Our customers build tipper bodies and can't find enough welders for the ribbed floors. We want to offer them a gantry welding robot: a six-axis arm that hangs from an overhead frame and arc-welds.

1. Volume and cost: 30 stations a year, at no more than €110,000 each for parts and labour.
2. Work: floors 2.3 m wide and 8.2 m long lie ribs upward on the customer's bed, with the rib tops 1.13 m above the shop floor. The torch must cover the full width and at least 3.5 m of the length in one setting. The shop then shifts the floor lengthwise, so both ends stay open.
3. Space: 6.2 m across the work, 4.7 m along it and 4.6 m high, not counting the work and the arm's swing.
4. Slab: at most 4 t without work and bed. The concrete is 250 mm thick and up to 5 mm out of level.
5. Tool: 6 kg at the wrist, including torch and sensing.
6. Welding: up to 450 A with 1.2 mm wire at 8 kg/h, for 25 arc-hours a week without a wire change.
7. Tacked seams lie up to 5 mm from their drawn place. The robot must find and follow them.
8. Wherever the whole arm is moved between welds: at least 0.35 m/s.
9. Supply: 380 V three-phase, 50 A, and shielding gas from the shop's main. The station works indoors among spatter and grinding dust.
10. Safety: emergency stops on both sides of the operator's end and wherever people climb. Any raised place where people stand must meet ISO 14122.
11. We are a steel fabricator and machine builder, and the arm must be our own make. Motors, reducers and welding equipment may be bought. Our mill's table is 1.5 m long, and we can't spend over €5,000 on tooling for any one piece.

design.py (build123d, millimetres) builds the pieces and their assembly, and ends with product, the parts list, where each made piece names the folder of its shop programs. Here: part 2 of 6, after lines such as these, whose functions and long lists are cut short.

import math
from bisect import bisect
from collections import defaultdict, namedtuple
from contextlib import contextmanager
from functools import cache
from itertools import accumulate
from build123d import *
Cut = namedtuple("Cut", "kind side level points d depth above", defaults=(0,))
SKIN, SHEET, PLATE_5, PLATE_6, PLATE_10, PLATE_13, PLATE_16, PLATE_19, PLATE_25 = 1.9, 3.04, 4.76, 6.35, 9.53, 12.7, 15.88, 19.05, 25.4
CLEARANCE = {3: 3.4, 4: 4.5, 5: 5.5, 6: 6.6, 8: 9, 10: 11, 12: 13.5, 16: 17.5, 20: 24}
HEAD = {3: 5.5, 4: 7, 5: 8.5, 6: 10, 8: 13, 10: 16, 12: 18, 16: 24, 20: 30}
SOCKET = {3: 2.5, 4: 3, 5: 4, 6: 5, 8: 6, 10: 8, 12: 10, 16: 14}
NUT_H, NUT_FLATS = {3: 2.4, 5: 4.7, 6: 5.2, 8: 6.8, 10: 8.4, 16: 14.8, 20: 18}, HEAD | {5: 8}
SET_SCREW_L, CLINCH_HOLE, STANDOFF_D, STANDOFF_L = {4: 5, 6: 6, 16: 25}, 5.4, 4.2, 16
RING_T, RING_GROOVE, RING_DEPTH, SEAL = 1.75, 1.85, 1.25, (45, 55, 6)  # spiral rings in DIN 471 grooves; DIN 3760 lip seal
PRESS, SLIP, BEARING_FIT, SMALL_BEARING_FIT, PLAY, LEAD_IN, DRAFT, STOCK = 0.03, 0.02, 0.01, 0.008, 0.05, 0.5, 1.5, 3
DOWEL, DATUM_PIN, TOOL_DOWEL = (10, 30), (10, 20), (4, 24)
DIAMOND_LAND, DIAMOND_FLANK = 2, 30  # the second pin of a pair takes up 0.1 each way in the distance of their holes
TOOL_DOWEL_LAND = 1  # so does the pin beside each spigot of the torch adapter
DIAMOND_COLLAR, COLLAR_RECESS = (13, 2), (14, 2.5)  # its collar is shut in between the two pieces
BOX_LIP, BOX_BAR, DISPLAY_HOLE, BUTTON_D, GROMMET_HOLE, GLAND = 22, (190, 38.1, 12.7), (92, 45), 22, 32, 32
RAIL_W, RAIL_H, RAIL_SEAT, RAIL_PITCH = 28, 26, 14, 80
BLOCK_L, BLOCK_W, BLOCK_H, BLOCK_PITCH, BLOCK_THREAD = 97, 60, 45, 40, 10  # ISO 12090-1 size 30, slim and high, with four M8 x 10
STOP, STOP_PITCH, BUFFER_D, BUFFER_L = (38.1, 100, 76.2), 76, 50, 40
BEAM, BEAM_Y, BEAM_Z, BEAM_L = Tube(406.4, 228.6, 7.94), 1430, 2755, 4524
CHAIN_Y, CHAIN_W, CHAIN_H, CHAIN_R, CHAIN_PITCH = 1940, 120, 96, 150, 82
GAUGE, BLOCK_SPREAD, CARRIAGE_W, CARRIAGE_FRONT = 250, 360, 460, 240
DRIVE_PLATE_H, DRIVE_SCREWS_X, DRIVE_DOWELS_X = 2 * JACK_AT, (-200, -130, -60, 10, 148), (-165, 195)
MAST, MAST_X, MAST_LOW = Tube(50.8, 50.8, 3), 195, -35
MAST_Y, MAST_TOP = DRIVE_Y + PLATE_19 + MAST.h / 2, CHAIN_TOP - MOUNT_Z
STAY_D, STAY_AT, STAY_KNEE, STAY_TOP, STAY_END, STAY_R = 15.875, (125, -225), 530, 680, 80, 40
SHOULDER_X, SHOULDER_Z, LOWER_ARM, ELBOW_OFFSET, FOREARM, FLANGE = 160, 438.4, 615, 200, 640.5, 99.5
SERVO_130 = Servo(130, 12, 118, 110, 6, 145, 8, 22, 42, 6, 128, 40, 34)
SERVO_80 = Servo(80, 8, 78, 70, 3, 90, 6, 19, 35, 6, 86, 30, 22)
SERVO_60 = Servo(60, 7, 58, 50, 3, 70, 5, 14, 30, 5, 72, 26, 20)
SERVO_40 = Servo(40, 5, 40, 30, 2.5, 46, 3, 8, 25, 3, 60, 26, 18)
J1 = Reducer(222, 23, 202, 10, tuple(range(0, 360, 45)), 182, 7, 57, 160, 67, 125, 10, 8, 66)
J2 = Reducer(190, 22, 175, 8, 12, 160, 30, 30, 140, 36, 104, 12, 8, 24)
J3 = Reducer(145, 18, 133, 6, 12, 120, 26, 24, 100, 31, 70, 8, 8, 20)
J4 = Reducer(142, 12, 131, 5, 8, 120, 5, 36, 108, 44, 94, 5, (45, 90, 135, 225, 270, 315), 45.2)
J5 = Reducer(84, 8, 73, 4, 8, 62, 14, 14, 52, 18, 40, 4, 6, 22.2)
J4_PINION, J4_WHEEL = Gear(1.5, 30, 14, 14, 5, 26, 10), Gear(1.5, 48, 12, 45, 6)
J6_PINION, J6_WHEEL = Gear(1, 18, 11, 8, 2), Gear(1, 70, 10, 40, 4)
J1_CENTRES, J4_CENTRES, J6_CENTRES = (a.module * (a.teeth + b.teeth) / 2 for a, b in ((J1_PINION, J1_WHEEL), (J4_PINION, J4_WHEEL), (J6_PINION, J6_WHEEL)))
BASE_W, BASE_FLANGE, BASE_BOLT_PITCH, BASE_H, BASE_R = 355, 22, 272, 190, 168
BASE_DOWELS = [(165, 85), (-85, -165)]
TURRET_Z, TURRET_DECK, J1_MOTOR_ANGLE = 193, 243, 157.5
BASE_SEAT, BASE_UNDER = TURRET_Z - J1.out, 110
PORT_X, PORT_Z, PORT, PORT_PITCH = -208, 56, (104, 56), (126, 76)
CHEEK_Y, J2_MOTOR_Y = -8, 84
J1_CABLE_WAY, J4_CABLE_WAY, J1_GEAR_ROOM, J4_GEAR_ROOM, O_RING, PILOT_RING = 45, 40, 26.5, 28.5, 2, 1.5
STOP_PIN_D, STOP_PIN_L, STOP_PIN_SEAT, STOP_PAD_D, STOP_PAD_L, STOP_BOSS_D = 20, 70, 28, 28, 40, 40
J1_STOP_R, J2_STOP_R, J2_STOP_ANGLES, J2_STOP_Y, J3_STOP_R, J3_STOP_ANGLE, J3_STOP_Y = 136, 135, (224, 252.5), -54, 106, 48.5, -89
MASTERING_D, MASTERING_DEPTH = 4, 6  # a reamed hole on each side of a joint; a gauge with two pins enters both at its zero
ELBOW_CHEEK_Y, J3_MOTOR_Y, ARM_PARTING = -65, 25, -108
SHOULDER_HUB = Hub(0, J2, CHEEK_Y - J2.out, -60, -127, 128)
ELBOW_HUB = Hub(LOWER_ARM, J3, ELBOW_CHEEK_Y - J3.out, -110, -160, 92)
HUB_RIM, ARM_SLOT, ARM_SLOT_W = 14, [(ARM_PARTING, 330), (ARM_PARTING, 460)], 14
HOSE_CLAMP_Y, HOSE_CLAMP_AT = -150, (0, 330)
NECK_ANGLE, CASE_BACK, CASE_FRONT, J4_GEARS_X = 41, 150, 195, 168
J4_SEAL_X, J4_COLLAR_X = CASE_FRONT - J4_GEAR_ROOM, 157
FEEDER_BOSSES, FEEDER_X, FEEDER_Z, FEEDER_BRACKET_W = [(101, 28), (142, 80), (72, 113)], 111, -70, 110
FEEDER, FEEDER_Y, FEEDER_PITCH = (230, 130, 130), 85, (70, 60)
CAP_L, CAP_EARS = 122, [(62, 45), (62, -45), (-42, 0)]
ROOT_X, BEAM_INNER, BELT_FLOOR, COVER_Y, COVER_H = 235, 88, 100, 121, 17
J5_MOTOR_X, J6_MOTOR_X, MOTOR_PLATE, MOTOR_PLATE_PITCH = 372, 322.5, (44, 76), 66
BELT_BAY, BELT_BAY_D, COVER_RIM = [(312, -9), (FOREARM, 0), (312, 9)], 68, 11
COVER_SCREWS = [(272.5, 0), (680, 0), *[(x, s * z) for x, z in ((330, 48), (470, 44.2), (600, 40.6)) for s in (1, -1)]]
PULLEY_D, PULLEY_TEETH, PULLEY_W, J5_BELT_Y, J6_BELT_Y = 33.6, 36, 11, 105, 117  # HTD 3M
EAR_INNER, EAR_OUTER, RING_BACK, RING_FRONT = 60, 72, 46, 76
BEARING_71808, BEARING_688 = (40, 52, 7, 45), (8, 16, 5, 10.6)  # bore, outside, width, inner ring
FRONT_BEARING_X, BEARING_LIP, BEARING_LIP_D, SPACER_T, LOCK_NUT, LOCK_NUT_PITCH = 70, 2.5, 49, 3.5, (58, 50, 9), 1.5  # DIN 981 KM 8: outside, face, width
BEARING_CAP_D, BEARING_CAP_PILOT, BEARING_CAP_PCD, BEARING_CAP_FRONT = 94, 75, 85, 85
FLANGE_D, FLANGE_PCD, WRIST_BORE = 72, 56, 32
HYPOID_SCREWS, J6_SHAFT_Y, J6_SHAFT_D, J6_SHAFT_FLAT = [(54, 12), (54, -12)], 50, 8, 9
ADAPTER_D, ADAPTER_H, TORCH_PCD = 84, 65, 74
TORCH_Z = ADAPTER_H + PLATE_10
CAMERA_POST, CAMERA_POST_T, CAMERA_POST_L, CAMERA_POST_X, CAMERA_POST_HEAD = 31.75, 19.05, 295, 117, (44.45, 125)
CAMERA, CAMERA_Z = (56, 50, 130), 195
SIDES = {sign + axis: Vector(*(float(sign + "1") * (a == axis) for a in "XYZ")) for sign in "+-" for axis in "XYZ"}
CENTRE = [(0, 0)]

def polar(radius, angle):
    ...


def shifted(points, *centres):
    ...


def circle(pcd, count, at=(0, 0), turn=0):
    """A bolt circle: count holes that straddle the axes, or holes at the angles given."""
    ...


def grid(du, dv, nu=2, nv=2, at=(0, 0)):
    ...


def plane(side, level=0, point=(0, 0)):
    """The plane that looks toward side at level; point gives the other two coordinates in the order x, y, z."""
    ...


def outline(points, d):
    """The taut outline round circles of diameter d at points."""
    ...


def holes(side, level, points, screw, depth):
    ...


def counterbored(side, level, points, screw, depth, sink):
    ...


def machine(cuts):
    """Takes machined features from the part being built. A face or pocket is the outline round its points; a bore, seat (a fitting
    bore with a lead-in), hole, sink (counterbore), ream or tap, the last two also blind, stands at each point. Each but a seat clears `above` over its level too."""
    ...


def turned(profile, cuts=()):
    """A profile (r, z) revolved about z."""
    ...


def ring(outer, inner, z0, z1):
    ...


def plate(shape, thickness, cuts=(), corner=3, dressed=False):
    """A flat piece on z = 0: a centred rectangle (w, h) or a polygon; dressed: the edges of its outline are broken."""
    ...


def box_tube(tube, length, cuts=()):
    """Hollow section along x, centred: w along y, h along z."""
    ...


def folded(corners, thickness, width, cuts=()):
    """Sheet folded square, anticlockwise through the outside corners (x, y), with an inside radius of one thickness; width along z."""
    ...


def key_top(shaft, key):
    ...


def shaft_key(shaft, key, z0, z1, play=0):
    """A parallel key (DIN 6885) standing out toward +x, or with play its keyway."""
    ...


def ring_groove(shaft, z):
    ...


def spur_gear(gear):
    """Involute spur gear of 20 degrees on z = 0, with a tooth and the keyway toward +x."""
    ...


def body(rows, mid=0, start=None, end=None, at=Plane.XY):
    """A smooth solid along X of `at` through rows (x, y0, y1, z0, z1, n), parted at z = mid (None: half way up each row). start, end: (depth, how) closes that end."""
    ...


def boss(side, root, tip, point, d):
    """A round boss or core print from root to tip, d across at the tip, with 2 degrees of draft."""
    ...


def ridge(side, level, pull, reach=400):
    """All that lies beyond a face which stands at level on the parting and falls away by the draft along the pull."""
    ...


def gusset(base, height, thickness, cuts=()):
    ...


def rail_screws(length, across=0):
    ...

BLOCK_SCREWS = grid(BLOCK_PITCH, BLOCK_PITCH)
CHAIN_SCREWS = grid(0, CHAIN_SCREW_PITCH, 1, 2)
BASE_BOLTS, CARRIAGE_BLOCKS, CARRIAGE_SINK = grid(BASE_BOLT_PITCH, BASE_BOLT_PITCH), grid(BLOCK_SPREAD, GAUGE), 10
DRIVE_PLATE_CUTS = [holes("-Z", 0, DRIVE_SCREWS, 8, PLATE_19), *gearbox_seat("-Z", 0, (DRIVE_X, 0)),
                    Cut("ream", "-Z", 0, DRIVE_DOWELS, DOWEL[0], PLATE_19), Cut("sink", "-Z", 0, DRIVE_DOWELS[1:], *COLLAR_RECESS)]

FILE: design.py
def make_drive_plate():
    return plate((CARRIAGE_W, DRIVE_PLATE_H), PLATE_19, DRIVE_PLATE_CUTS, dressed=True)


def make_mast():
    return box_tube(MAST, MAST_TOP - MAST_LOW)


CHAIN_BRACKET_CUTS = [holes("+Z", PLATE_6, shifted(CHAIN_SCREWS, (0, CHAIN_Y - BEAM_Y)), 8, PLATE_6)]
MAST_GUSSET_CUTS = [holes("+Z", PLATE_6, [(MAST_X - MAST.w / 2 - STAY_AT[0], MAST_TOP - STAY_TOP)], 8, PLATE_6)]


def make_chain_bracket():
    front, back, right = MAST_Y - 35, CHAIN_Y - BEAM_Y + CHAIN_W / 2, MAST_X + 35
    return plate([(-30, front), (right, front), (right, MAST_Y + 35), (60, back), (-30, back)], PLATE_6, CHAIN_BRACKET_CUTS, corner=6)


def make_mast_gusset():
    return gusset(130, 150, PLATE_6, MAST_GUSSET_CUTS)


STAY_RUN = MAST_Y - PLATE_6 / 2 - STAY_AT[1]
STAY_PATH = [(0, 0, PLATE_19), (0, 0, STAY_KNEE), (0, STAY_RUN - STAY_END, STAY_TOP), (0, STAY_RUN, STAY_TOP)]
MAST_STAY_CUTS = [Cut("blind tap", "-Z", PLATE_19, CENTRE, 8, 18), Cut("blind tap", "+Y", STAY_RUN, [(0, STAY_TOP)], 8, 18)]


def make_mast_stay():
    with BuildPart() as part:
        with BuildLine() as path:
            FilletPolyline(*STAY_PATH, radius=STAY_R)
        with BuildSketch(Plane.XY.offset(PLATE_19)):
            Circle(STAY_D / 2)
        sweep(path=path.line)
        machine(MAST_STAY_CUTS)
    return part.part


# ---------------------------------------------------------------- arm castings: outer body with its stock, core, machining
UPRIGHT = Plane((0, 0, 0), x_dir=(0, 0, 1), z_dir=(0, 1, 0))  # rows run up z; across them x, then y
SHOULDER = (SHOULDER_X, SHOULDER_Z)
J1_MOTOR_AT, J1_STOP_AT = polar(J1_CENTRES, J1_MOTOR_ANGLE), polar(J1_STOP_R, J1_MOTOR_ANGLE)
J2_STOPS, J3_STOPS = circle(2 * J2_STOP_R, J2_STOP_ANGLES, SHOULDER), [polar(J3_STOP_R, J3_STOP_ANGLE)]
TURRET_EARTH, LOWER_ARM_EARTH, ELBOW_EARTH, FOREARM_EARTH = [(SHOULDER_X - 75, SHOULDER_Z)], [(0, -24)], [(-18, 47)], [(500, 0)]
# The grease rooms of J1 to J4 have an inlet and an outlet; the small one of J6 is topped up through one plug
J1_GREASE_PLUGS, J2_GREASE_PLUGS, J3_GREASE_PLUGS = [(-30, -60), (14, 72)], grid(0, 143, 1, 2, SHOULDER), grid(94, 0, 2, 1)
J4_GREASE_PLUGS, J6_GREASE_PLUG = [(side, level, [(177, ELBOW_OFFSET)]) for side, level in (("-Y", -63.5), ("+Y", 103.5))], ("-Y", -48, [(63, 0)])
FOREARM_CLIP = ("-Y", -61, [(340, 0)])  # for the camera's cable
BASE_CLIP, TURRET_CLIPS = (-120, 0), grid(0, 260, 1, 2, (-20, 0))  # harness clips
PORT_SCREWS = grid(*PORT_PITCH, at=(0, PORT_Z))


def case_screws(reducer, at=(0, 0)):
    return circle(reducer.pcd, reducer.count, at)


def hub_screws(reducer, at=(0, 0)):
    return circle(reducer.hub_pcd, reducer.hub_count, at)


def reducer_seat(side, level, at, reducer):
    return [Cut("seat", side, level, [at], reducer.body, reducer.spigot + 1),
            Cut("blind tap", side, level, case_screws(reducer, at), reducer.screw, round(2.3 * reducer.screw))]


def servo_seat(side, level, at, servo, depth, turn=0):
    return [Cut("seat", side, level, [at], servo.pilot, depth),
            Cut("blind tap", side, level, circle(servo.pcd, 4, at, turn), servo.screw, round(2.3 * servo.screw))]


def sealed_servo_seat(side, level, at, servo, depth, turn=0):
    """On a grease chamber: a step round the pilot, in which the motor's flange squeezes an O-ring by a fifth."""
    (pilot, taps), step = servo_seat(side, level, at, servo, depth, turn), 0.8 * PILOT_RING
    return [Cut("bore", side, level, [at], servo.pilot + 4, step), pilot._replace(level=level - step * sum(SIDES[side]), depth=depth - step), taps]


def spot_faced_thread(side, level, points, screw, depth):
    return [Cut("bore", side, level, points, HEAD[screw] + 4, 0, STOCK), Cut("tap", side, level, points, screw, depth)]


def stop_seats(side, level, points):
    return Cut("seat", side, level, points, STOP_PIN_D - PRESS, STOP_PIN_SEAT)


def mastering(side, level, point):
    return Cut("blind ream", side, level, [point], MASTERING_D, MASTERING_DEPTH, 1)


def casting(outer, core, cuts):
    with BuildPart() as part:
        add(outer)
        add(core, mode=Mode.SUBTRACT)
        machine(cuts)
    return part.part


@cache
def base_outer():
    with BuildPart() as part:
        with BuildSketch(Plane.XY.offset(-STOCK)):
            RectangleRounded(BASE_W, BASE_W, 40)
        extrude(amount=BASE_FLANGE + STOCK + 2, taper=2)
        fillet(part.edges().group_by(Axis.Z)[-1], 3)
        with BuildSketch(Plane.XZ) as drum:
            Polygon((0, 5), (BASE_R + 8, 5), (BASE_R + 7, BASE_FLANGE + 1), (BASE_R + 3, BASE_FLANGE + 5), (BASE_R - 1, BASE_H + STOCK), (BASE_R - 9, BASE_H + STOCK),
                    (BASE_R - 12, BASE_SEAT), (92, BASE_SEAT), (88, BASE_SEAT + 7), (0, BASE_SEAT + 7), align=None)
            fillet(drum.vertices().filter_by_position(Axis.Y, BASE_FLANGE + 5, BASE_SEAT), 5)
        revolve(axis=Axis.Z)
        with BuildPart(mode=Mode.PRIVATE) as rib:  # one on each side of a bolt
            for z, reach, width in ((BASE_FLANGE, 40, 13), (BASE_UNDER + 15, 3, 7)):
                with BuildSketch(Plane.XY.offset(z)), Locations((BASE_R - 5, 0)):
                    RectangleRounded(reach + 5, width, 3, align=(Align.MIN, Align.CENTER))
            loft()
        add([Rot(0, 0, bolt + side) * rib.part for bolt in range(45, 360, 90) for side in (-10, 10)])
        with BuildSketch(Plane.XY.offset(BASE_SEAT - 1)):  # the lug that stops J1 just past its range
            with PolarLocations(J1_STOP_R + 6, 1, J1_MOTOR_ANGLE + 180):
                RectangleRounded(44, 18, 6)
        extrude(amount=BASE_H - BASE_SEAT, taper=2)
        with BuildSketch(Plane.XY.offset(-STOCK)):
            with Locations((PORT_X + 32, 0)):
                RectangleRounded(76, 166, 8)
        port = extrude(amount=2 * PORT_Z + STOCK, taper=2, mode=Mode.PRIVATE)
        add(port.solid().fillet(5, port.edges().group_by(Axis.Z)[-1]))
    return part.part


@cache
def base_core():
    """The room under the deck, with four ribs"""
    with BuildPart() as part:
        with BuildSketch(Plane.XZ) as room:
            Polygon((0, -30), (BASE_R - 6, -30), (BASE_R - 5, -STOCK), (BASE_R - 7, BASE_UNDER + 3), (84, BASE_UNDER + 3), (80, BASE_UNDER - STOCK), (0, BASE_UNDER - STOCK), align=None)
            fillet(room.vertices().group_by(Axis.Y)[-1], 5)
        revolve(axis=Axis.Z)
        for angle in range(45, 360, 90):
            with BuildSketch(Plane.XZ.rotated((0, 0, angle))):
                Polygon((90, BASE_UNDER + 5), (BASE_R, 40), (BASE_R, BASE_UNDER + 5), align=None)
            extrude(amount=4, both=True, mode=Mode.SUBTRACT)
        add(boss("+Z", 100, 160, (0, 0), 42))
        with BuildSketch(Plane.XY.offset(-STOCK)) as port:
            with Locations((PORT_X + 57, 0)):
                RectangleRounded(80, 144, 10)
        extrude(port.sketch, 2 * PORT_Z - 8, taper=2)
        extrude(port.sketch, STOCK - 30, taper=2)
    return part.part


# Four threads hold the base on the mill; one then takes the harness clip
BASE_FIXTURE = Cut("tap", "+Z", BASE_SEAT, circle(-2 * BASE_CLIP[0], 4, turn=45), 8, BASE_SEAT - BASE_UNDER)
BASE_CUTS = [
    Cut("face", "-Z", 0, grid(BASE_W + 40, BASE_W, at=(-20, 0)), 20, 0, 2 * STOCK),
    Cut("bore", "-Z", BASE_UNDER, CENTRE, 150, 0, STOCK + 1),
    Cut("ream", "-Z", 0, BASE_DOWELS, DOWEL[0], BASE_FLANGE + 2),
    Cut("sink", "-Z", 0, BASE_DOWELS[1:], *COLLAR_RECESS),
    Cut("face", "+Z", BASE_H, CENTRE, 2 * BASE_R + 4, 0, STOCK),
    Cut("bore", "+Z", BASE_SEAT + 4, CENTRE, 186, 0, STOCK),
    Cut("seat", "+Z", BASE_SEAT + 4, CENTRE, J1.hub, 4),
    Cut("seat", "+Z", BASE_SEAT, CENTRE, SEAL[1], SEAL[2]),
    Cut("bore", "+Z", BASE_SEAT - SEAL[2], CENTRE, SEAL[1] - 4, 11),
    Cut("sink", "+Z", BASE_FLANGE + 2, BASE_BOLTS, HEAD[16] + 2, 2),
    holes("+Z", BASE_SEAT, hub_screws(J1), J1.hub_screw, BASE_SEAT - BASE_UNDER),
    holes("-Z", 0, BASE_BOLTS, 16, BASE_FLANGE + 2),
    Cut("face", "-X", PORT_X, grid(156, 104, at=(0, PORT_Z)), 20, 0, 6),
    Cut("pocket", "-X", PORT_X, grid(PORT[0] - 24, PORT[1] - 24, at=(0, PORT_Z)), 24, 24),
    Cut("blind tap", "-X", PORT_X, PORT_SCREWS, 5, 11)]
BASE_MARKS = [mastering("-X", -BASE_R, (0, 170))]


def make_base():
    return casting(base_outer(), base_core(), [BASE_FIXTURE, *BASE_CUTS, *BASE_MARKS])


TURRET_ROWS = [(225, 34, 152, -62, 70, 3.5), (265, 38, 160, -46, 76, 3.5), (312, 44, 204, -22, 80, 4), (362, 50, 246, -8, 81, 5), (420, 54, 265, -5, 81, 5), (SHOULDER_Z + 106, 54, 266, -5, 81, 5)]
TURRET_ROOM = [(234, 48, 142, -46, 60, 3.5), (265, 50, 148, -34, 65, 3.5), (312, 56, 188, -9, 69, 4), (344, 60, 214, 3, 70, 4)]


@cache
def turret_outer():
    with BuildPart() as part:
        add(ring(2 * BASE_R, 0, TURRET_Z - 10, TURRET_DECK + 10))
        add([ridge("-Z", TURRET_Z - 6, "+Y"), ridge("+Z", TURRET_DECK + 5, "+Y")], mode=Mode.SUBTRACT)
        add(turned([(BASE_R + 1, TURRET_DECK - 6), (BASE_R + 1, TURRET_DECK + 12), (BASE_R - 11, TURRET_DECK + 12)]), mode=Mode.SUBTRACT)
        add(body(TURRET_ROWS, end=(106, "z"), at=UPRIGHT))
        add(boss("-Y", 12, CHEEK_Y - STOCK, SHOULDER, J2.flange + 4))
        add(boss("+Y", 50, J2_MOTOR_Y + STOCK, SHOULDER, 174))
        add([boss("-Y", 0, J2_STOP_Y - STOCK, p, STOP_BOSS_D) for p in J2_STOPS])
    return part.part


def cheek_core(at, reducer, face, servo, motor_face):
    """The grease chamber between a reducer and its motor, with a print at each end"""
    chamber, wall = reducer.body / 2 - STOCK, motor_face - 3 * servo.screw
    return plane("+Y", 0, at) * turned([(0, face - 30), (chamber + (face - 30) / 30, face - 30), (chamber, 0), (chamber - 1, wall - 4), (chamber - 5, wall),
                                        (servo.pilot / 2 - 8, wall), (servo.pilot / 2 - 10, motor_face + 30), (0, motor_face + 30)])


@cache
def turret_core():
    """Gear room, a groove under the deck, and the hollow neck"""
    with BuildPart() as part:
        add(turned([(118, 180), (150, 180), (149, 222), (144, 227), (124, 227), (119, 222)]))
        add(Pos(*J1_MOTOR_AT) * ring(116, 0, 170, 240), mode=Mode.SUBTRACT)
        add(ring(156, 0, 180, TURRET_Z + J1_GEAR_ROOM - STOCK))
        add(Pos(131, 5, 215) * plate((18, 50), 30, corner=5))
        add(body(TURRET_ROOM, None, (5, "flat"), (5, "flat"), UPRIGHT))
    return part.part


LIFTING_EYES = circle(270, (85, 240, 290))  # threads that hold the turret on the mill, and then take lifting eyes
TURRET_CUTS = [
    Cut("face", "-Z", TURRET_Z, CENTRE, 2 * BASE_R + 16, 0, 6),
    stop_seats("-Z", TURRET_Z, [J1_STOP_AT]),
    Cut("tap", "-Z", 227, LIFTING_EYES + TURRET_CLIPS, 8, 20),
    *reducer_seat("-Z", TURRET_Z, (0, 0), J1),
    Cut("bore", "-Z", TURRET_Z, CENTRE, 164, J1_GEAR_ROOM),
    Cut("seat", "-Z", TURRET_Z + J1_GEAR_ROOM, CENTRE, J1_CABLE_WAY, 30),
    Cut("bore", "+Z", TURRET_DECK, TURRET_CLIPS + J1_GREASE_PLUGS, 22, 0, 6),
    Cut("tap", "+Z", TURRET_DECK, J1_GREASE_PLUGS, 6, 24),
    Cut("pocket", "+Z", TURRET_DECK, circle(156, 4, J1_MOTOR_AT, J1_MOTOR_ANGLE), 24, 0, 6),
    *sealed_servo_seat("+Z", TURRET_DECK, J1_MOTOR_AT, SERVO_130, 7, J1_MOTOR_ANGLE),
    Cut("bore", "+Z", TURRET_DECK - 7, [J1_MOTOR_AT], 52, 37),
    Cut("bore", "-Y", CHEEK_Y, [SHOULDER], J2.flange + 12, 0, 8),
    *reducer_seat("-Y", CHEEK_Y, SHOULDER, J2),
    Cut("bore", "-Y", J2_STOP_Y, J2_STOPS, STOP_BOSS_D + 2, 0, STOCK),
    stop_seats("-Y", J2_STOP_Y, J2_STOPS),
    Cut("bore", "+Y", J2_MOTOR_Y, [SHOULDER], 180, 0, STOCK),
    *sealed_servo_seat("+Y", J2_MOTOR_Y, SHOULDER, SERVO_130, 7),
    Cut("blind tap", "+Y", J2_MOTOR_Y, TURRET_EARTH, 5, 9.5),
    Cut("tap", "+Y", J2_MOTOR_Y, J2_GREASE_PLUGS, 6, 28),
    Cut("pocket", "+X", 222, grid(26, 42, at=(30, 295)), 20, 79)]
TURRET_MARKS = [mastering("-X", -BASE_R, (0, 212)), mastering("+X", 265.5, (10, SHOULDER_Z))]


def make_turret():
    return casting(turret_outer(), [turret_core(), cheek_core(SHOULDER, J2, CHEEK_Y, SERVO_130, J2_MOTOR_Y)], TURRET_CUTS + TURRET_MARKS)


ARM_ROWS = [(-98, -98, 98, -124, -45, 5), (20, -96, 96, -124, -45, 5), (110, -76, 74, -127, -53, 4.5), (200, -64, 62, -134, -68, 4), (330, -58, 60, -146, -81, 4),
            (450, -58, 60, -154, -93, 4), (540, -68, 68, -157, -96, 4.5), (600, -75, 75, -157, -96, 5), (LOWER_ARM + 76, -76, 76, -157, -96, 5)]
ARM_WALL = 7
HUBS = (SHOULDER_HUB, ELBOW_HUB)


def hub_cover_screws(hub):
    return circle(hub.opening + HUB_RIM, 4)


@cache
def lower_arm_outer():
    with BuildPart() as part:
        add(body(ARM_ROWS, ARM_PARTING, (98, "z"), (76, "z"), UPRIGHT))
        add(boss("-Y", HOSE_CLAMP_Y + 8, HOSE_CLAMP_Y - STOCK, HOSE_CLAMP_AT, 20))
        for hub in HUBS:
            add(boss("+Y", hub.seat - 10, hub.seat + 3 + STOCK, (0, hub.z), hub.reducer.hub + 16))
            add(boss("-Y", hub.cover + 14, hub.cover - STOCK, (0, hub.z), hub.opening + 2 * HUB_RIM))
    return part.part


def lower_arm_prints():
    """The core rests in the hubs' openings, and half way along in the slot of the front flank."""
    with BuildPart() as slot:
        extrude(plane("+X", 20) * outline(ARM_SLOT, ARM_SLOT_W), 80, dir=(1, 0, 0))
        add(Pos(0, ARM_PARTING) * ridge("+X", 90, "+Y", 800), mode=Mode.SUBTRACT)
    return [slot.part, *[boss("-Y", hub.cover + 18, hub.cover - 35, (0, hub.z), hub.opening - 8) for hub in HUBS]]


@cache
def lower_arm_core():
    rows = [(z, x0 + ARM_WALL, x1 - ARM_WALL, y0 + ARM_WALL, y1 - ARM_WALL, n) for z, x0, x1, y0, y1, n in ARM_ROWS]
    rows[0], rows[-1] = (rows[0][0] + ARM_WALL + 2, *rows[0][1:]), (rows[-1][0] - ARM_WALL - 2, *rows[-1][1:])
    with BuildPart() as part:
        add(body(rows, ARM_PARTING, (90, "z"), (68, "z"), UPRIGHT))
        for hub in HUBS:
            add(boss("-Y", hub.seat, hub.under - STOCK, (0, hub.z), hub.opening + 16), mode=Mode.SUBTRACT)
            add(boss("+Y", hub.cover, hub.cover + 15, (0, hub.z), hub.opening + 2 * HUB_RIM - 2), mode=Mode.SUBTRACT)
        add(lower_arm_prints())
    return part.part


# Four holes in each side hold the arm on the mill, and are then plugged
FIXTURE_HOLES = [holes(side, level, grid(50, 0, 2, 1, (0, z)), 6, 11) for z, _, _, *faces, _ in (ARM_ROWS[2], ARM_ROWS[6]) for side, level in zip(("-Y", "+Y"), (faces[0] - 1, faces[1] + 1))]
LOWER_ARM_CUTS = [cut for hub in HUBS for cut in (
    Cut("bore", "+Y", hub.seat + 3, [(0, hub.z)], hub.reducer.hub + 20, 0, STOCK),
    Cut("seat", "+Y", hub.seat + 3, [(0, hub.z)], hub.reducer.hub, 3),
    holes("+Y", hub.seat, hub_screws(hub.reducer, (0, hub.z)), hub.reducer.hub_screw, hub.seat - hub.under),
    Cut("bore", "-Y", hub.cover, [(0, hub.z)], hub.opening + 2 * HUB_RIM + 4, 0, STOCK),
    Cut("bore", "-Y", hub.cover, [(0, hub.z)], hub.opening, hub.under - hub.cover),
    Cut("blind tap", "-Y", hub.cover, shifted(hub_cover_screws(hub), (0, hub.z)), 4, 9))] + [
    Cut("blind tap", "-Y", SHOULDER_HUB.under, LOWER_ARM_EARTH, 5, 9.5),
    Cut("bore", "-Y", HOSE_CLAMP_Y, [HOSE_CLAMP_AT], 24, 0, STOCK),
    Cut("tap", "-Y", HOSE_CLAMP_Y, [HOSE_CLAMP_AT], 8, 12)]
LOWER_ARM_MARKS = [Cut("ream", side, level, [at], MASTERING_D, ARM_WALL + 4, 1) for side, level, at in (("+X", 97.5, (-95, 0)), ("-X", -75.5, (-122, LOWER_ARM)))]


def make_lower_arm():
    return casting(lower_arm_outer(), lower_arm_core(), [*FIXTURE_HOLES, *LOWER_ARM_CUTS, *LOWER_ARM_MARKS])


NECK = Plane((0, 0, 0), x_dir=plane("+Y", 0, polar(1, NECK_ANGLE)).origin, z_dir=(0, 1, 0))
NECK_ROWS = [(-82, -82, 82, -62, 22, 5), (15, -81, 81, -62, 22, 5), (90, -62, 62, -57, 22, 4.5), (165, -46, 47, -52, 22, 4), (236, -32, 32, -44, 20, 3)]
GEAR_CASE_ROWS = [(CASE_BACK - 8, -66, 66, -66, 106, (4, 2)), (CASE_FRONT + 8, -66, 66, -66, 106, (4, 2))]
J4_AT, J4_MOTOR_AT = (0, ELBOW_OFFSET), (J4_CENTRES, ELBOW_OFFSET)


@cache
def elbow_outer():
    with BuildPart() as part:
        add(body(GEAR_CASE_ROWS, at=plane("+Y", 0, J4_AT)))
        add([ridge("-X", CASE_BACK - 5, "+Y"), ridge("+X", CASE_FRONT + 5, "+Y")], mode=Mode.SUBTRACT)
        add(body(NECK_ROWS, 0, (82, "z"), (26, "dome"), NECK))
        add(boss("-Y", -30, ELBOW_CHEEK_Y - STOCK, (0, 0), J3.flange + 3))
        add(boss("+Y", 10, J3_MOTOR_Y + STOCK, (0, 0), 114))
        add([boss("+Y", 5, J3_MOTOR_Y + STOCK, p, 18) for p in FEEDER_BOSSES])
        add([boss("-Y", -45, J3_STOP_Y - STOCK, p, STOP_BOSS_D) for p in J3_STOPS])
    return part.part


@cache
def elbow_pocket():
    """The hollow of the neck, which the feeder bracket closes"""
    with BuildPart() as part:
        with BuildSketch(NECK) as sketch:
            with Locations((132, 0)):
                SlotOverall(104, 46)
        extrude(sketch.sketch, 55, taper=2)
        extrude(sketch.sketch, -40, taper=2)
        fillet(part.edges().group_by(Axis.Y)[0], 8)
    return part.part


ELBOW_CUTS = [
    Cut("bore", "-Y", ELBOW_CHEEK_Y, CENTRE, J3.flange + 9, 0, STOCK),
    *reducer_seat("-Y", ELBOW_CHEEK_Y, (0, 0), J3),
    Cut("bore", "-Y", J3_STOP_Y, J3_STOPS, STOP_BOSS_D + 2, 0, STOCK),
    stop_seats("-Y", J3_STOP_Y, J3_STOPS),
    *[cut for plug in J4_GREASE_PLUGS for cut in spot_faced_thread(*plug, 6, 26)],
    Cut("bore", "+Y", J3_MOTOR_Y, CENTRE, 120, 0, STOCK),
    *sealed_servo_seat("+Y", J3_MOTOR_Y, (0, 0), SERVO_80, 4),
    Cut("blind tap", "+Y", J3_MOTOR_Y, ELBOW_EARTH, 5, 9.5),
    Cut("tap", "+Y", J3_MOTOR_Y, J3_GREASE_PLUGS, 6, 18),
    Cut("bore", "+Y", J3_MOTOR_Y, FEEDER_BOSSES, 24, 0, STOCK),
    Cut("blind tap", "+Y", J3_MOTOR_Y, FEEDER_BOSSES, 6, 13),
    Cut("face", "+X", CASE_FRONT, grid(160, 120, at=(20, ELBOW_OFFSET)), 20, 0, 5),
    Cut("seat", "+X", CASE_FRONT, [J4_AT], J4.hub, CASE_FRONT - ROOT_X + J4.out),
    Cut("bore", "+X", CASE_FRONT, [J4_AT], 80, J4_GEAR_ROOM),
    Cut("seat", "+X", J4_SEAL_X, [J4_AT], SEAL[1], SEAL[2]),
    Cut("bore", "+X", J4_SEAL_X - SEAL[2], [J4_AT], SEAL[1] - 4, J4_SEAL_X - SEAL[2] - J4_COLLAR_X),
    Cut("seat", "+X", J4_COLLAR_X, [J4_AT], J4_CABLE_WAY, 13),
    Cut("pocket", "-X", CASE_BACK, grid(164, 104, at=(20, ELBOW_OFFSET + 10)), 24, 0, 50),
    *sealed_servo_seat("-X", CASE_BACK, J4_MOTOR_AT, SERVO_60, 34),
    holes("+X", CASE_FRONT, hub_screws(J4, J4_AT), J4.hub_screw, CASE_FRONT - CASE_BACK - 5),
    Cut("sink", "-X", CASE_BACK, hub_screws(J4, J4_AT), HEAD[J4.hub_screw] + 1, 9),
    Cut("blind tap", "-X", CASE_BACK, shifted(CAP_EARS, J4_AT), 4, 10)]
ELBOW_MARKS = [mastering("-X", -81.5, (-20, 0)), mastering("+Z", ELBOW_OFFSET + 66, (185, 0))]

def make_elbow():
    return casting(elbow_outer(), [cheek_core((0, 0), J3, ELBOW_CHEEK_Y, SERVO_80, J3_MOTOR_Y), elbow_pocket()], ELBOW_CUTS + ELBOW_MARKS)


ROOT_ROWS = [(ROOT_X - 8, -76, 76, -76, 76, 2), (252, -76, 80, -76, 76, 2.1), (300, -69, 108, -64, 64, 3), (385, -52, 115, -53, 53, 4),
             (440, -12, 115, -47, 47, 4), (490, 48, 115, -41, 41, 3.5), (545, 92, 115, -32, 32, 3)]
SIDE_BEAM_ROWS = [(258, 83, 126, -59, 59, 6), (380, 83, 126, -58, 58, 6), (600, 83, 126, -51, 51, 6), (FOREARM + 50, 83, 126, -50, 50, 6)]
MOTOR_ROOM = [(252, -50, 50, -50, 50, 2), (300, -59, 84, -54, 54, 3), (385, -43, 84, -45, 45, 4), (440, -1, 88, -38, 38, 4), (478, 46, 90, -30, 30, 3.5)]
WRIST_AT = (FOREARM, 0)
MOTOR_PLATE_SCREWS = [grid(0, MOTOR_PLATE_PITCH, 1, 2, (x, 0)) for x in (J5_MOTOR_X, J6_MOTOR_X)]


@cache
def forearm_outer():
    with BuildPart() as part:
        add(body(ROOT_ROWS))
        add(ridge("-X", ROOT_X - 5, "+Z"), mode=Mode.SUBTRACT)
        add(body(SIDE_BEAM_ROWS, 0, (59, "y"), (50, "y")))
    return part.part


@cache
def forearm_prints():
    """The belt bay and the cable way from J4, which hold the core."""
    with BuildPart() as part:
        extrude(plane("+Y", BELT_FLOOR + STOCK) * outline(BELT_BAY, BELT_BAY_D - 2 * STOCK), 55, dir=(0, 1, 0))
        add(plane("+X") * ring(36, 0, ROOT_X - 45, ROOT_X + 25))
        add([ridge("+Y", BELT_FLOOR + 55, "+Z", 800), ridge("-X", ROOT_X - 40, "+Z")], mode=Mode.SUBTRACT)
    return part.part


@cache
def forearm_core():
    with BuildPart() as part:
        add(body(MOTOR_ROOM, 0, (4, "flat"), (6, "flat")))
        add(plane("+Y", 60, ((J5_MOTOR_X + J6_MOTOR_X) / 2, 0)) * plate((116, 50), 50, corner=5))
        add(forearm_prints())
    return part.part


FOREARM_CUTS = [
    Cut("face", "+Y", COVER_Y, grid(420, 104, at=(474, 0)), 20, 0, 6),
    Cut("pocket", "+Y", COVER_Y, BELT_BAY, BELT_BAY_D, COVER_Y - BELT_FLOOR),
    Cut("blind tap", "+Y", COVER_Y, COVER_SCREWS, 4, 9.5),
    Cut("blind tap", "+Y", BELT_FLOOR, sum(MOTOR_PLATE_SCREWS, []), 4, 9),
    Cut("blind tap", "+Y", BELT_FLOOR, FOREARM_EARTH, 5, 9.5),
    Cut("bore", "-Y", BEAM_INNER, [WRIST_AT], 112, 0, 6),
    *reducer_seat("-Y", BEAM_INNER, WRIST_AT, J5),
    Cut("face", "-X", ROOT_X, CENTRE, 160, 0, 5),
    *reducer_seat("-X", ROOT_X, (0, 0), J4),
    *spot_faced_thread(*FOREARM_CLIP, 4, 8)]
FOREARM_MARKS = [mastering("+Z", 76, (245, 0)), mastering("+Z", 50, (FOREARM, 100))]


def make_forearm():
    return casting(forearm_outer(), forearm_core(), FOREARM_CUTS + FOREARM_MARKS)


RING_ROWS = [(RING_BACK - 6, -50, 70, -50, 50, 2.4), (RING_FRONT + 6, -50, 70, -50, 50, 2.4)]
EAR_ROWS = [(-36, 56, 76, -36, 36, 6), (20, 56, 76, -35, 35, 6), (RING_FRONT - 2, 50, 76, -28, 28, 4)]


@cache
def wrist_outer():
    with BuildPart() as part:
        add(body(RING_ROWS))
        add([ridge("-X", RING_BACK - 4, "+Z"), ridge("+X", RING_FRONT + 4, "+Z")], mode=Mode.SUBTRACT)
        add(body(EAR_ROWS, 0, (36, "y"), (20, "dome")))
    return part.part


@cache
def wrist_core():
    with BuildPart() as part:
        add(plane("+X") * ring(40, 0, RING_BACK - 30, RING_FRONT + 30))
        add([ridge("-X", RING_BACK - 28, "+Z"), ridge("+X", RING_FRONT + 28, "+Z")], mode=Mode.SUBTRACT)
    return part.part


BEARING_SEAT_D, BACK_LIP_X = BEARING_71808[1] - BEARING_FIT, RING_BACK + BEARING_71808[2] + BEARING_LIP
J6_PINION_ROOM, SHAFT_END_RELIEF = (22.5, 23), (10, 1.5)  # the room ends short of the gearbox screws' counterbores, and the shaft's end runs on into the relief
WRIST_CUTS = [
    Cut("face", "+Y", EAR_OUTER, grid(100, 60, at=(20, 0)), 20, 0, 5),
    Cut("seat", "+Y", EAR_OUTER, CENTRE, J5.hub, EAR_OUTER - BEAM_INNER + J5.out),
    Cut("hole", "+Y", EAR_OUTER, CENTRE, 16, 17),
    holes("+Y", EAR_OUTER, hub_screws(J5), J5.hub_screw, 17),
    Cut("pocket", "-X", RING_BACK, grid(100, 100, at=(EAR_INNER - 60, 0)), 20, 0, RING_BACK + 37),
    Cut("face", "+X", RING_FRONT, grid(110, 90, at=(10, 0)), 20, 0, 4),
    Cut("seat", "+X", RING_FRONT, CENTRE, BEARING_CAP_PILOT, RING_FRONT - BACK_LIP_X),
    Cut("bore", "+X", BACK_LIP_X, CENTRE, BEARING_LIP_D, BEARING_LIP + 1),
    Cut("seat", "-X", RING_BACK, CENTRE, BEARING_SEAT_D, BEARING_71808[2]),
    Cut("bore", "-X", RING_BACK, [(J6_CENTRES, 0)], *J6_PINION_ROOM),  # room to slide the hypoid gearbox along its input shaft until the J6 gears have no backlash
    Cut("sink", "-X", RING_BACK + J6_PINION_ROOM[1], [(J6_CENTRES, 0)], *SHAFT_END_RELIEF),
    *spot_faced_thread(*J6_GREASE_PLUG, 6, 12),
    *counterbored("+X", RING_FRONT, HYPOID_SCREWS, 4, RING_FRONT - RING_BACK, 6),
    Cut("blind tap", "+X", RING_FRONT, circle(BEARING_CAP_PCD, 6), 4, 9),
    Cut("sink", "-Y", EAR_INNER, hub_screws(J5), 8, 4.5)]
WRIST_MARKS = [mastering("+Z", 36, (0, 66)), mastering("-Y", -50, (51, 0))]


def make_wrist():
    return casting(wrist_outer(), wrist_core(), WRIST_CUTS + WRIST_MARKS)


# ---------------------------------------------------------------- the arm's covers, plates, gears and shafts
POWER_AT, SIGNALS_AT = grid(60, 0, 2, 1)
CONNECTOR_FLANGE, CONNECTOR_SCREWS = (43, 43), grid(34.9, 34.9)  # MIL-DTL-26482, shell size 24
CONNECTOR_PLATE_CUTS = [holes("+Z", SHEET, grid(*PORT_PITCH), 5, SHEET), Cut("hole", "+Z", SHEET, [POWER_AT, SIGNALS_AT], 34, SHEET), Cut("tap", "+Z", SHEET, CENTRE, 5, SHEET),
                        Cut("tap", "+Z", SHEET, shifted(CONNECTOR_SCREWS, POWER_AT, SIGNALS_AT), 3, SHEET)]


def make_connector_plate():
    return plate((PORT_PITCH[0] + 18, PORT_PITCH[1] + 18), SHEET, CONNECTOR_PLATE_CUTS, corner=6)


def hub_cover(hub):
    """Closes a hub of the lower arm; the harness passes through its middle."""
    with BuildPart() as part:
        with BuildSketch():
            Circle(hub.opening / 2 + HUB_RIM)
            Circle(GROMMET_HOLE / 2, mode=Mode.SUBTRACT)
        extrude(amount=SKIN)
        machine([holes("+Z", SKIN, hub_cover_screws(hub), 4, SKIN)])
    return part.part


def make_shoulder_cover():
    return hub_cover(SHOULDER_HUB)


def make_elbow_cover():
    return hub_cover(ELBOW_HUB)


def sleeve_profile(head_d, grip, tube, length, stock=0):
    """Keeps the harness off a fast hollow shaft. Its head is pressed through the casting's wall, between a collar and a retaining ring"""
    head, collar, r, bore = head_d / 2, round(head_d) / 2 + 2.5, tube / 2 + stock, tube / 2 - 3
    return [(bore + 1, 0), (head - 0.5, 0), (head, 1), (head, grip), (collar, grip), (collar, grip + 2.5), (r, grip + 2.5), (r, length - 2), (r - 0.8, length),
            (bore + 1, length), (bore, length - 1), (bore, 1)]


J1_SLEEVE_Z, J4_SLEEVE_X, SLEEVE_RING_Z = TURRET_DECK + 10, CASE_BACK - 5, 3
J1_SLEEVE = (J1_CABLE_WAY + PRESS, J1_SLEEVE_Z - TURRET_Z - J1_GEAR_ROOM, SEAL[0], 136)  # steel, hardened and ground where the lip seal runs
J4_SLEEVE_PROFILE = sleeve_profile(J4_CABLE_WAY + 3 * PRESS, J4_COLLAR_X - J4_SLEEVE_X, 33, 97)
SLEEVE_SEAL_GROOVE = (42.5, 2, 27)  # diameter, width, far edge


def make_j1_cable_sleeve():
    d, width, edge = SLEEVE_SEAL_GROOVE
    with BuildPart() as part:
        add(turned(sleeve_profile(*J1_SLEEVE)))
        add([ring_groove(J1_CABLE_WAY, SLEEVE_RING_Z), ring(J1_CABLE_WAY + 2, d, edge - width, edge)], mode=Mode.SUBTRACT)
    return part.part


def make_j4_cable_sleeve():
    with BuildPart() as part:
        add(turned(J4_SLEEVE_PROFILE))
        add(ring_groove(J4_CABLE_WAY, SLEEVE_RING_Z), mode=Mode.SUBTRACT)
    return part.part


STOP_PIN_PROFILE = [(0, 0), (STOP_PIN_D / 2 - 1, 0), (STOP_PIN_D / 2, 2), (STOP_PIN_D / 2, STOP_PIN_L - 1), (STOP_PIN_D / 2 - 1, STOP_PIN_L), (0, STOP_PIN_L)]


def make_stop_pin():
    return turned(STOP_PIN_PROFILE)


CAP_WALL, CAP_FLANGE = 2.4, 4


def cap_body(inset):
    with BuildPart() as part:
        with BuildSketch():
            with Locations((32, 0)):
                RectangleRounded(128 - 2 * inset, 74 - 2 * inset, 14 - inset)
        extrude(amount=CAP_L - inset, taper=1)
        fillet(part.edges().group_by(Axis.Z)[-1], 9 - inset)
    return part.part


def make_motor_cap():
    with BuildPart() as part:
        add(cap_body(0))
        for u, v in CAP_EARS:
            extrude(outline([(u, v), (u, v / 2) if v else (u / 2, v)], 14), CAP_FLANGE)
        add(cap_body(CAP_WALL), mode=Mode.SUBTRACT)
        machine([holes("+Z", CAP_FLANGE, CAP_EARS, 4, CAP_FLANGE), Cut("pocket", "+Z", CAP_L, [(0, 0), (20, 0)], 20, 5)])
    return part.part


FEEDER_CORNERS = [(J3_MOTOR_Y, 124), (J3_MOTOR_Y, FEEDER_Z), (135, FEEDER_Z)]
FEEDER_BRACKET_CUTS = [holes("-X", J3_MOTOR_Y, [(z, x - FEEDER_X) for x, z in FEEDER_BOSSES], 6, PLATE_5),
                       holes("-Y", FEEDER_Z, grid(*FEEDER_PITCH[::-1], at=(FEEDER_Y, 0)), 6, PLATE_5)]


def make_feeder_bracket():
    return folded(FEEDER_CORNERS, PLATE_5, FEEDER_BRACKET_W, FEEDER_BRACKET_CUTS)


def make_j4_pinion():
    return spur_gear(J4_PINION)


def make_j4_wheel():
    return spur_gear(J4_WHEEL)


def make_j6_pinion():
    return spur_gear(J6_PINION)


def make_j6_wheel():
    return spur_gear(J6_WHEEL)


MOTOR_PLATE_CUTS = [Cut("hole", "+Z", SHEET, CENTRE, SERVO_40.pilot + 0.3, SHEET), Cut("tap", "+Z", SHEET, circle(SERVO_40.pcd, 4), SERVO_40.screw, SHEET),
                    *[Cut("pocket", "+Z", SHEET, grid(4, 0, 2, 1, p), CLEARANCE[4], SHEET) for p in grid(0, MOTOR_PLATE_PITCH, 1, 2)]]  # slots tension the belt


def make_motor_plate():
    return plate(MOTOR_PLATE, SHEET, MOTOR_PLATE_CUTS, corner=6)


COVER_EDGE, COVER_STEP, FOAM = 1.5, 2, 3  # the step squeezes the foam strip by a third
BELT_COVER_CUTS = [Cut("pocket", "-Z", 0, BELT_BAY, BELT_BAY_D + 2 * COVER_STEP, COVER_STEP), Cut("pocket", "-Z", COVER_STEP, BELT_BAY, BELT_BAY_D, COVER_H - 4 - COVER_STEP),
                   holes("-Z", 0, COVER_SCREWS, 4, COVER_H)]


def make_belt_cover():
    with BuildPart() as part:
        extrude(outline(BELT_BAY, BELT_BAY_D + 2 * COVER_RIM), COVER_H, dir=(0, 0, 1))
        chamfer(part.edges().group_by(Axis.Z)[-1], COVER_EDGE)
        machine(BELT_COVER_CUTS)
    return part.part


J6_SHAFT_L, J6_BEARING_Y = J6_BELT_Y + PULLEY_W - J6_SHAFT_Y, 110
J6_SHOULDER, J6_JOURNAL = J6_BEARING_Y - J6_SHAFT_Y, (BEARING_688[0] + SMALL_BEARING_FIT) / 2
J6_SHAFT_PROFILE = [(0, 0), (3.5, 0), (4, 0.5), (4, J6_SHOULDER - 44), (5, J6_SHOULDER - 44), (5, J6_SHOULDER),
                    (J6_JOURNAL, J6_SHOULDER), (J6_JOURNAL, J6_SHAFT_L - 0.5), (3.5, J6_SHAFT_L), (0, J6_SHAFT_L)]
J6_SHAFT_CUTS = [Cut("pocket", "-X", -J6_SHAFT_D / 2, grid(12, 6, at=(0, z)), 10, 1) for z in (J6_SHAFT_FLAT - 8, J6_SHAFT_L - PULLEY_W + 8)]  # driving flats


def make_j6_shaft():
    return turned(J6_SHAFT_PROFILE, J6_SHAFT_CUTS)


J6_WHEEL_X, LOCK_NUT_X = RING_BACK + BEARING_71808[2] + SPACER_T, RING_BACK - SPACER_T - LOCK_NUT[2]
SPINDLE_SHOULDER, FLANGE_BACK, FLANGE_PILOT = FRONT_BEARING_X + BEARING_71808[2], BEARING_CAP_FRONT + 2, 40
SPINDLE_END, SPINDLE_THREAD, SPINDLE_JOURNAL = LOCK_NUT_X - 1.5, BEARING_71808[0], (BEARING_71808[0] + BEARING_FIT) / 2
THREAD_RELIEF = (37.7, 2.5, RING_BACK - 1.5)  # DIN 76: diameter, width, far edge
SPINDLE_PROFILE = [(WRIST_BORE / 2, SPINDLE_END), (SPINDLE_THREAD / 2 - 1, SPINDLE_END), (SPINDLE_THREAD / 2, SPINDLE_END + 1), (SPINDLE_THREAD / 2, THREAD_RELIEF[2] - 2),
                   (SPINDLE_JOURNAL, THREAD_RELIEF[2] - 1), (SPINDLE_JOURNAL, SPINDLE_SHOULDER), (SEAL[0] / 2 - 0.5, SPINDLE_SHOULDER), (SEAL[0] / 2, SPINDLE_SHOULDER + 1),
                   (SEAL[0] / 2, FLANGE_BACK), (FLANGE_D / 2, FLANGE_BACK), (FLANGE_D / 2, FLANGE - 0.5), (FLANGE_D / 2 - 0.5, FLANGE), (FLANGE_PILOT / 2 + 0.5, FLANGE),
                   (FLANGE_PILOT / 2, FLANGE - 0.5), (FLANGE_PILOT / 2, FLANGE - 4), (WRIST_BORE / 2, FLANGE - 4)]
KEY_SEAT, KEY_SEAT_FLOOR = grid(0, J6_WHEEL.width - J6_WHEEL.key, 1, 2, (0, J6_WHEEL_X + J6_WHEEL.width / 2)), key_top(J6_WHEEL.bore, J6_WHEEL.key) - J6_WHEEL.key
SPINDLE_CUTS = [Cut("tap", "+Z", FLANGE, circle(FLANGE_PCD, 6), 4, FLANGE - FLANGE_BACK),
                Cut("ream", "+Z", FLANGE, [(FLANGE_PCD / 2, 0)], TOOL_DOWEL[0], FLANGE - FLANGE_BACK),  # its dowel clocks the tool
                Cut("pocket", "+X", J6_WHEEL.bore / 2, KEY_SEAT, J6_WHEEL.key, J6_WHEEL.bore / 2 - KEY_SEAT_FLOOR)]
SPINDLE_MARKS = [mastering("-X", -FLANGE_D / 2, (0, (FLANGE + FLANGE_BACK) / 2))]


def make_spindle():
    d, width, edge = THREAD_RELIEF
    with BuildPart() as part:
        add(turned(SPINDLE_PROFILE))
        add(ring(SPINDLE_THREAD + 2, d, edge - width, edge), mode=Mode.SUBTRACT)
        machine(SPINDLE_CUTS + SPINDLE_MARKS)
    return part.part


CAP_SPIGOT, CAP_BACK, SEAL_X = (BEARING_CAP_PILOT - SLIP) / 2, FRONT_BEARING_X - BEARING_LIP, BEARING_CAP_FRONT - SEAL[2]
BEARING_CAP_PROFILE = [(BEARING_LIP_D / 2, CAP_BACK), (CAP_SPIGOT - 0.5, CAP_BACK), (CAP_SPIGOT, CAP_BACK + 0.5), (CAP_SPIGOT, RING_FRONT), (BEARING_CAP_D / 2, RING_FRONT),
                       (BEARING_CAP_D / 2, BEARING_CAP_FRONT - 0.5), (BEARING_CAP_D / 2 - 0.5, BEARING_CAP_FRONT), (SEAL[1] / 2 + 0.5, BEARING_CAP_FRONT), (SEAL[1] / 2, BEARING_CAP_FRONT - 0.5),
                       (SEAL[1] / 2, SEAL_X), (BEARING_SEAT_D / 2 + 0.5, SEAL_X), (BEARING_SEAT_D / 2, SEAL_X - 0.5), (BEARING_SEAT_D / 2, FRONT_BEARING_X), (BEARING_LIP_D / 2, FRONT_BEARING_X)]
BEARING_CAP_CUTS = [holes("+Z", BEARING_CAP_FRONT, circle(BEARING_CAP_PCD, 6), 4, BEARING_CAP_FRONT - RING_FRONT)]


def make_bearing_cap():
    return turned(BEARING_CAP_PROFILE, BEARING_CAP_CUTS)


# The adapter has a spigot and a dowel at each end; the outer ones pass through the camera arm into the shock sensor
ADAPTER_SPIGOT, SPIGOT_L, ADAPTER_FOOT, ADAPTER_SCREWS, TORCH_SCREWS = (FLANGE_PILOT - SLIP) / 2, 3, 22, circle(FLANGE_PCD, 6, turn=90), circle(TORCH_PCD, 4)
FLANGE_DOWEL, TORCH_DOWEL, DOWEL_SEAT, CAMERA_ARM_SCREWS = [(0, FLANGE_PCD / 2)], [(0, TORCH_PCD / 2)], 10, grid(TORCH_PCD, 0, 2, 1)
TORCH_ADAPTER_PROFILE = [(WRIST_BORE / 2, -SPIGOT_L), (ADAPTER_SPIGOT - 0.5, -SPIGOT_L), (ADAPTER_SPIGOT, 0.5 - SPIGOT_L), (ADAPTER_SPIGOT, 0), (ADAPTER_D / 2, 0), (ADAPTER_D / 2, ADAPTER_H - 0.5),
                         (ADAPTER_D / 2 - 0.5, ADAPTER_H), (ADAPTER_SPIGOT, ADAPTER_H), (ADAPTER_SPIGOT, TORCH_Z + SPIGOT_L - 0.5), (ADAPTER_SPIGOT - 0.5, TORCH_Z + SPIGOT_L), (WRIST_BORE / 2, TORCH_Z + SPIGOT_L)]
TORCH_ADAPTER_CUTS = [holes("-Z", 0, ADAPTER_SCREWS, 4, ADAPTER_FOOT), Cut("sink", "+Z", ADAPTER_H, ADAPTER_SCREWS, HEAD[4] + 1, ADAPTER_H - ADAPTER_FOOT),
                      Cut("blind tap", "+Z", ADAPTER_H, TORCH_SCREWS + CAMERA_ARM_SCREWS, 4, 12),
                      *[Cut("blind ream", *seat, TOOL_DOWEL[0] - SLIP, DOWEL_SEAT + 2) for seat in (("-Z", 0, FLANGE_DOWEL), ("+Z", ADAPTER_H, TORCH_DOWEL))]]


def make_torch_adapter():
    return turned(TORCH_ADAPTER_PROFILE, TORCH_ADAPTER_CUTS)


POST_SCREWS, CAMERA_SCREWS = grid(26, 0, 2, 1, ((CAMERA_POST - CAMERA_POST_HEAD[0]) / 2, 0)), grid(0, 80, 1, 2)


def make_camera_arm():
    with BuildPart() as part:
        with BuildSketch() as sketch:
            Circle(ADAPTER_D / 2 + 3)
            Rectangle(CAMERA_POST_X + 18, 42, align=(Align.MIN, Align.CENTER))
            fillet(sketch.vertices().filter_by_position(Axis.X, 0, 200), 4)
        extrude(amount=PLATE_10)
        machine(CAMERA_ARM_CUTS)
    return part.part


CAMERA_ARM_SINK, CAMERA_CLIP = 4.5, [(72, 0)]  # its own two screws keep the camera set while the torch is changed
CAMERA_ARM_CUTS = [Cut("seat", "+Z", PLATE_10, CENTRE, FLANGE_PILOT, PLATE_10), Cut("ream", "+Z", PLATE_10, TORCH_DOWEL, TOOL_DOWEL[0], PLATE_10),
                   holes("+Z", PLATE_10, TORCH_SCREWS, 4, PLATE_10), *counterbored("+Z", PLATE_10, CAMERA_ARM_SCREWS, 4, PLATE_10, CAMERA_ARM_SINK),
                   holes("+Z", PLATE_10, shifted(POST_SCREWS, (CAMERA_POST_X, 0)), 5, PLATE_10), Cut("tap", "+Z", PLATE_10, CAMERA_CLIP, 4, PLATE_10)]
CAMERA_POST_CUTS = [Cut("pocket", "-X", CAMERA_POST / 2 - CAMERA_POST_HEAD[0], [(y, z) for y in (-20, 20) for z in (CAMERA_POST_HEAD[1] + 10, CAMERA_POST_L)], 20, CAMERA_POST_HEAD[0] - CAMERA_POST),
                    Cut("blind tap", "-Z", 0, POST_SCREWS, 5, 12), holes("+X", CAMERA_POST / 2, shifted(CAMERA_SCREWS, (0, CAMERA_Z)), 5, CAMERA_POST)]


def make_camera_post():
    """Stepped down where the camera sits."""
    back, head, side = CAMERA_POST / 2, CAMERA_POST / 2 - CAMERA_POST_HEAD[0], CAMERA_POST_T / 2
    return plate([(head, -side), (back, -side), (back, side), (head, side)], CAMERA_POST_L, CAMERA_POST_CUTS, corner=0)


# ---------------------------------------------------------------- bought parts
def joined(*solids, cuts=(), less=()):
    with BuildPart() as part:
        add(list(solids))
        if less:
            add(list(less), mode=Mode.SUBTRACT)
        machine(cuts)
    return part.part


def hexagon(across, z0, z1):
    return Pos(0, 0, z0) * plate([polar(across / math.sqrt(3), a) for a in range(0, 360, 60)], z1 - z0, corner=0)


def block(size, z0, z1, at=(0, 0), corner=3):
    return Pos(*at, z0) * plate(size, z1 - z0, corner=corner)


def cap_screw(d, length):
    head = HEAD[d] / 2
    return joined(turned([(0, -length), (d / 2, -length), (d / 2, 0), (head, 0), (head, d), (0, d)]), less=[hexagon(SOCKET[d], 0.45 * d, d)])


def nut(d):
    return joined(hexagon(NUT_FLATS[d], 0, NUT_H[d]), less=[ring(d, 0, 0, NUT_H[d])])


def set_screw(d, length):
    return joined(turned([(0, -length), (0.4 * d, -length), (d / 2, 0.1 * d - length), (d / 2, 0), (0, 0)]), less=[hexagon(d / 2, -0.4 * length, 0)])


def make_clinch_nut():
    return turned([(2, -0.9), (CLINCH_HOLE / 2, -0.9), (CLINCH_HOLE / 2, 0), (3.95, 0), (3.95, 2), (2, 2)])


def make_standoff():
    return ring(STANDOFF_D, 3, 0, STANDOFF_L)


def retaining_ring(shaft):
    """Two flat turns without lugs, drawn as one open ring"""
    return joined(ring(shaft + 5, shaft - 2 * RING_DEPTH, 0, RING_T), less=[block((10, 4), 0, RING_T, (shaft / 2, 0), corner=0)])


E_CLIP = (6, 12, 0.7)


def make_e_clip():
    groove, outside, thickness = E_CLIP
    return joined(ring(outside, groove, 0, thickness), less=[block((outside, 5.2), 0, thickness, (outside / 2, 0), corner=0)])


def make_sealing_ring():
    return ring(10, 6.2, 0, 1)


def make_hole_plug():
    return ring(CLEARANCE[6] + 0.6, 0, -7.5, -2)


def o_ring(bore, cord):
    with BuildPart() as part:
        Torus((bore + cord) / 2, cord / 2)
    return part.part


ANCHOR_H = 60


def make_anchor():
    """Only what stands out of the floor; 170 mm more are bonded into the concrete"""
    return ring(20, 0, -ANCHOR_H, 0)


def make_anchor_washer():
    return ring(60, 22, 0, 4)


def dowel(d, length):
    r, lead = d / 2, d / 10
    return turned([(0, 0), (r - lead, 0), (r, lead), (r, length - lead), (r - lead, length), (0, length)])


def relieved_pin(d, length, shank, land):
    """A pin whose head is relieved to two lands, which look along y"""
    slope = math.tan(math.radians(DIAMOND_FLANK))
    tip = (math.sqrt((d - PLAY) ** 2 - land ** 2) + land / slope) / 2
    with BuildPart() as part:
        add(dowel(d, length))
        add(ring(2 * d, d - PLAY, shank, length), mode=Mode.SUBTRACT)
        with BuildSketch(Plane.XY.offset(shank)):
            Circle(d)
            Polygon((tip * slope, 0), (0, tip), (-tip * slope, 0), (0, -tip), align=None, mode=Mode.SUBTRACT)
        extrude(amount=length - shank, mode=Mode.SUBTRACT)
    return part.part


def make_diamond_pin():
    half = DOWEL[1] / 2
    return joined(relieved_pin(*DOWEL, half, DIAMOND_LAND), ring(DIAMOND_COLLAR[0], 0, half, half + DIAMOND_COLLAR[1]))


def make_tool_dowel():
    return relieved_pin(*TOOL_DOWEL, DOWEL_SEAT, TOOL_DOWEL_LAND)


def rail_section(grow=0):
    half = [(RAIL_W / 2, 0), (RAIL_W / 2, 9), (10, 13), (10, 17), (RAIL_W / 2, 20), (RAIL_W / 2, 24), (12, RAIL_H + grow)]
    return [(y + grow, z) for y, z in half] + [(-y - grow, z) for y, z in half[::-1]]


def rail(length):
    return joined(plane("+X", -length / 2) * plate(rail_section(), length, corner=0), cuts=counterbored("+Z", RAIL_H, rail_screws(length), 8, RAIL_H, RAIL_H - RAIL_SEAT))


BLOCK_CUTS = [Cut("tap", "+Z", BLOCK_H, BLOCK_SCREWS, 8, BLOCK_THREAD)]


def make_rail_block():
    return joined(block((70, BLOCK_W), 6, BLOCK_H, corner=1), block((BLOCK_L, BLOCK_W - 2), 6, BLOCK_H - 2), cuts=BLOCK_CUTS,
                  less=[plane("+X", -BLOCK_L) * plate(rail_section(PLAY), 2 * BLOCK_L, corner=0)])


def make_buffer():
    return turned([(0, -25), (5, -25), (5, 0), (BUFFER_D / 2, 0), (BUFFER_D / 2 - 1, BUFFER_L - 4), (BUFFER_D / 2 - 5, BUFFER_L), (0, BUFFER_L)])


def make_stop_pad():
    return ring(STOP_PAD_D, STOP_PIN_D + 0.1, 0, STOP_PAD_L)


SWITCH_L = 35


def make_limit_switch():
    """The sensing face is z = 0."""
    return ring(12, 0, 0, SWITCH_L)


def make_switch_nut():
    return joined(hexagon(17, 0, 4), less=[ring(12, 0, 0, 4)])


def octagon(across, diagonal, z0, z1):
    a, b = across / 2, diagonal / math.sqrt(2) - across / 2
    return Pos(0, 0, z0) * plate([(a, -b), (a, b), (b, a), (-b, a), (-a, b), (-a, -b), (-b, -a), (b, -a)], z1 - z0, corner=0)


def servo_waist(servo):
    """Across the chamfered corners, which leave room for the flange screws."""
    return servo.pcd - HEAD[servo.screw] - 1


def plug_size(servo):
    return 0.12 * servo.flange + 4


def plug_mouth(servo):
    return servo.body / 2 + plug_size(servo) / 2, 0, -0.7 * servo.stator


def rotor_profile(servo, play=0):
    shaft, drum, tail = (servo.shaft - SLIP) / 2 + play, 0.27 * servo.body + 10 * play, servo.stator + servo.brake + 6 + 10 * play
    front, back = -servo.plate - 6 + play, 8 - servo.stator - play
    return [(0, -tail), (shaft, -tail), (shaft, back), (drum, back), (drum, front), (shaft, front), (shaft, servo.reach - 0.5), (shaft - 0.5, servo.reach), (0, servo.reach)]


def servo_stator(servo):
    """Flange, wound stator and the keyed plug of its one cable; the flange face is z = 0 and the shaft points up."""
    size, (x, _, z) = plug_size(servo), plug_mouth(servo)
    return joined(block((servo.flange, servo.flange), -servo.plate, 0, corner=servo.flange / 10), octagon(servo.body, servo_waist(servo), -servo.stator, -servo.plate),
                  ring(servo.pilot - PLAY, 0, 0, servo.spigot), block((size + 1, size + 2), z, z + 1.6 * size, (x - 0.5, 0), corner=0.5),
                  less=[turned(rotor_profile(servo, PLAY))], cuts=[holes("+Z", 0, circle(servo.pcd, 4), servo.screw, servo.plate)])


def servo_rotor(servo):
    return joined(turned(rotor_profile(servo)), shaft_key(servo.shaft, servo.key, servo.spigot + 3, servo.reach - 1))
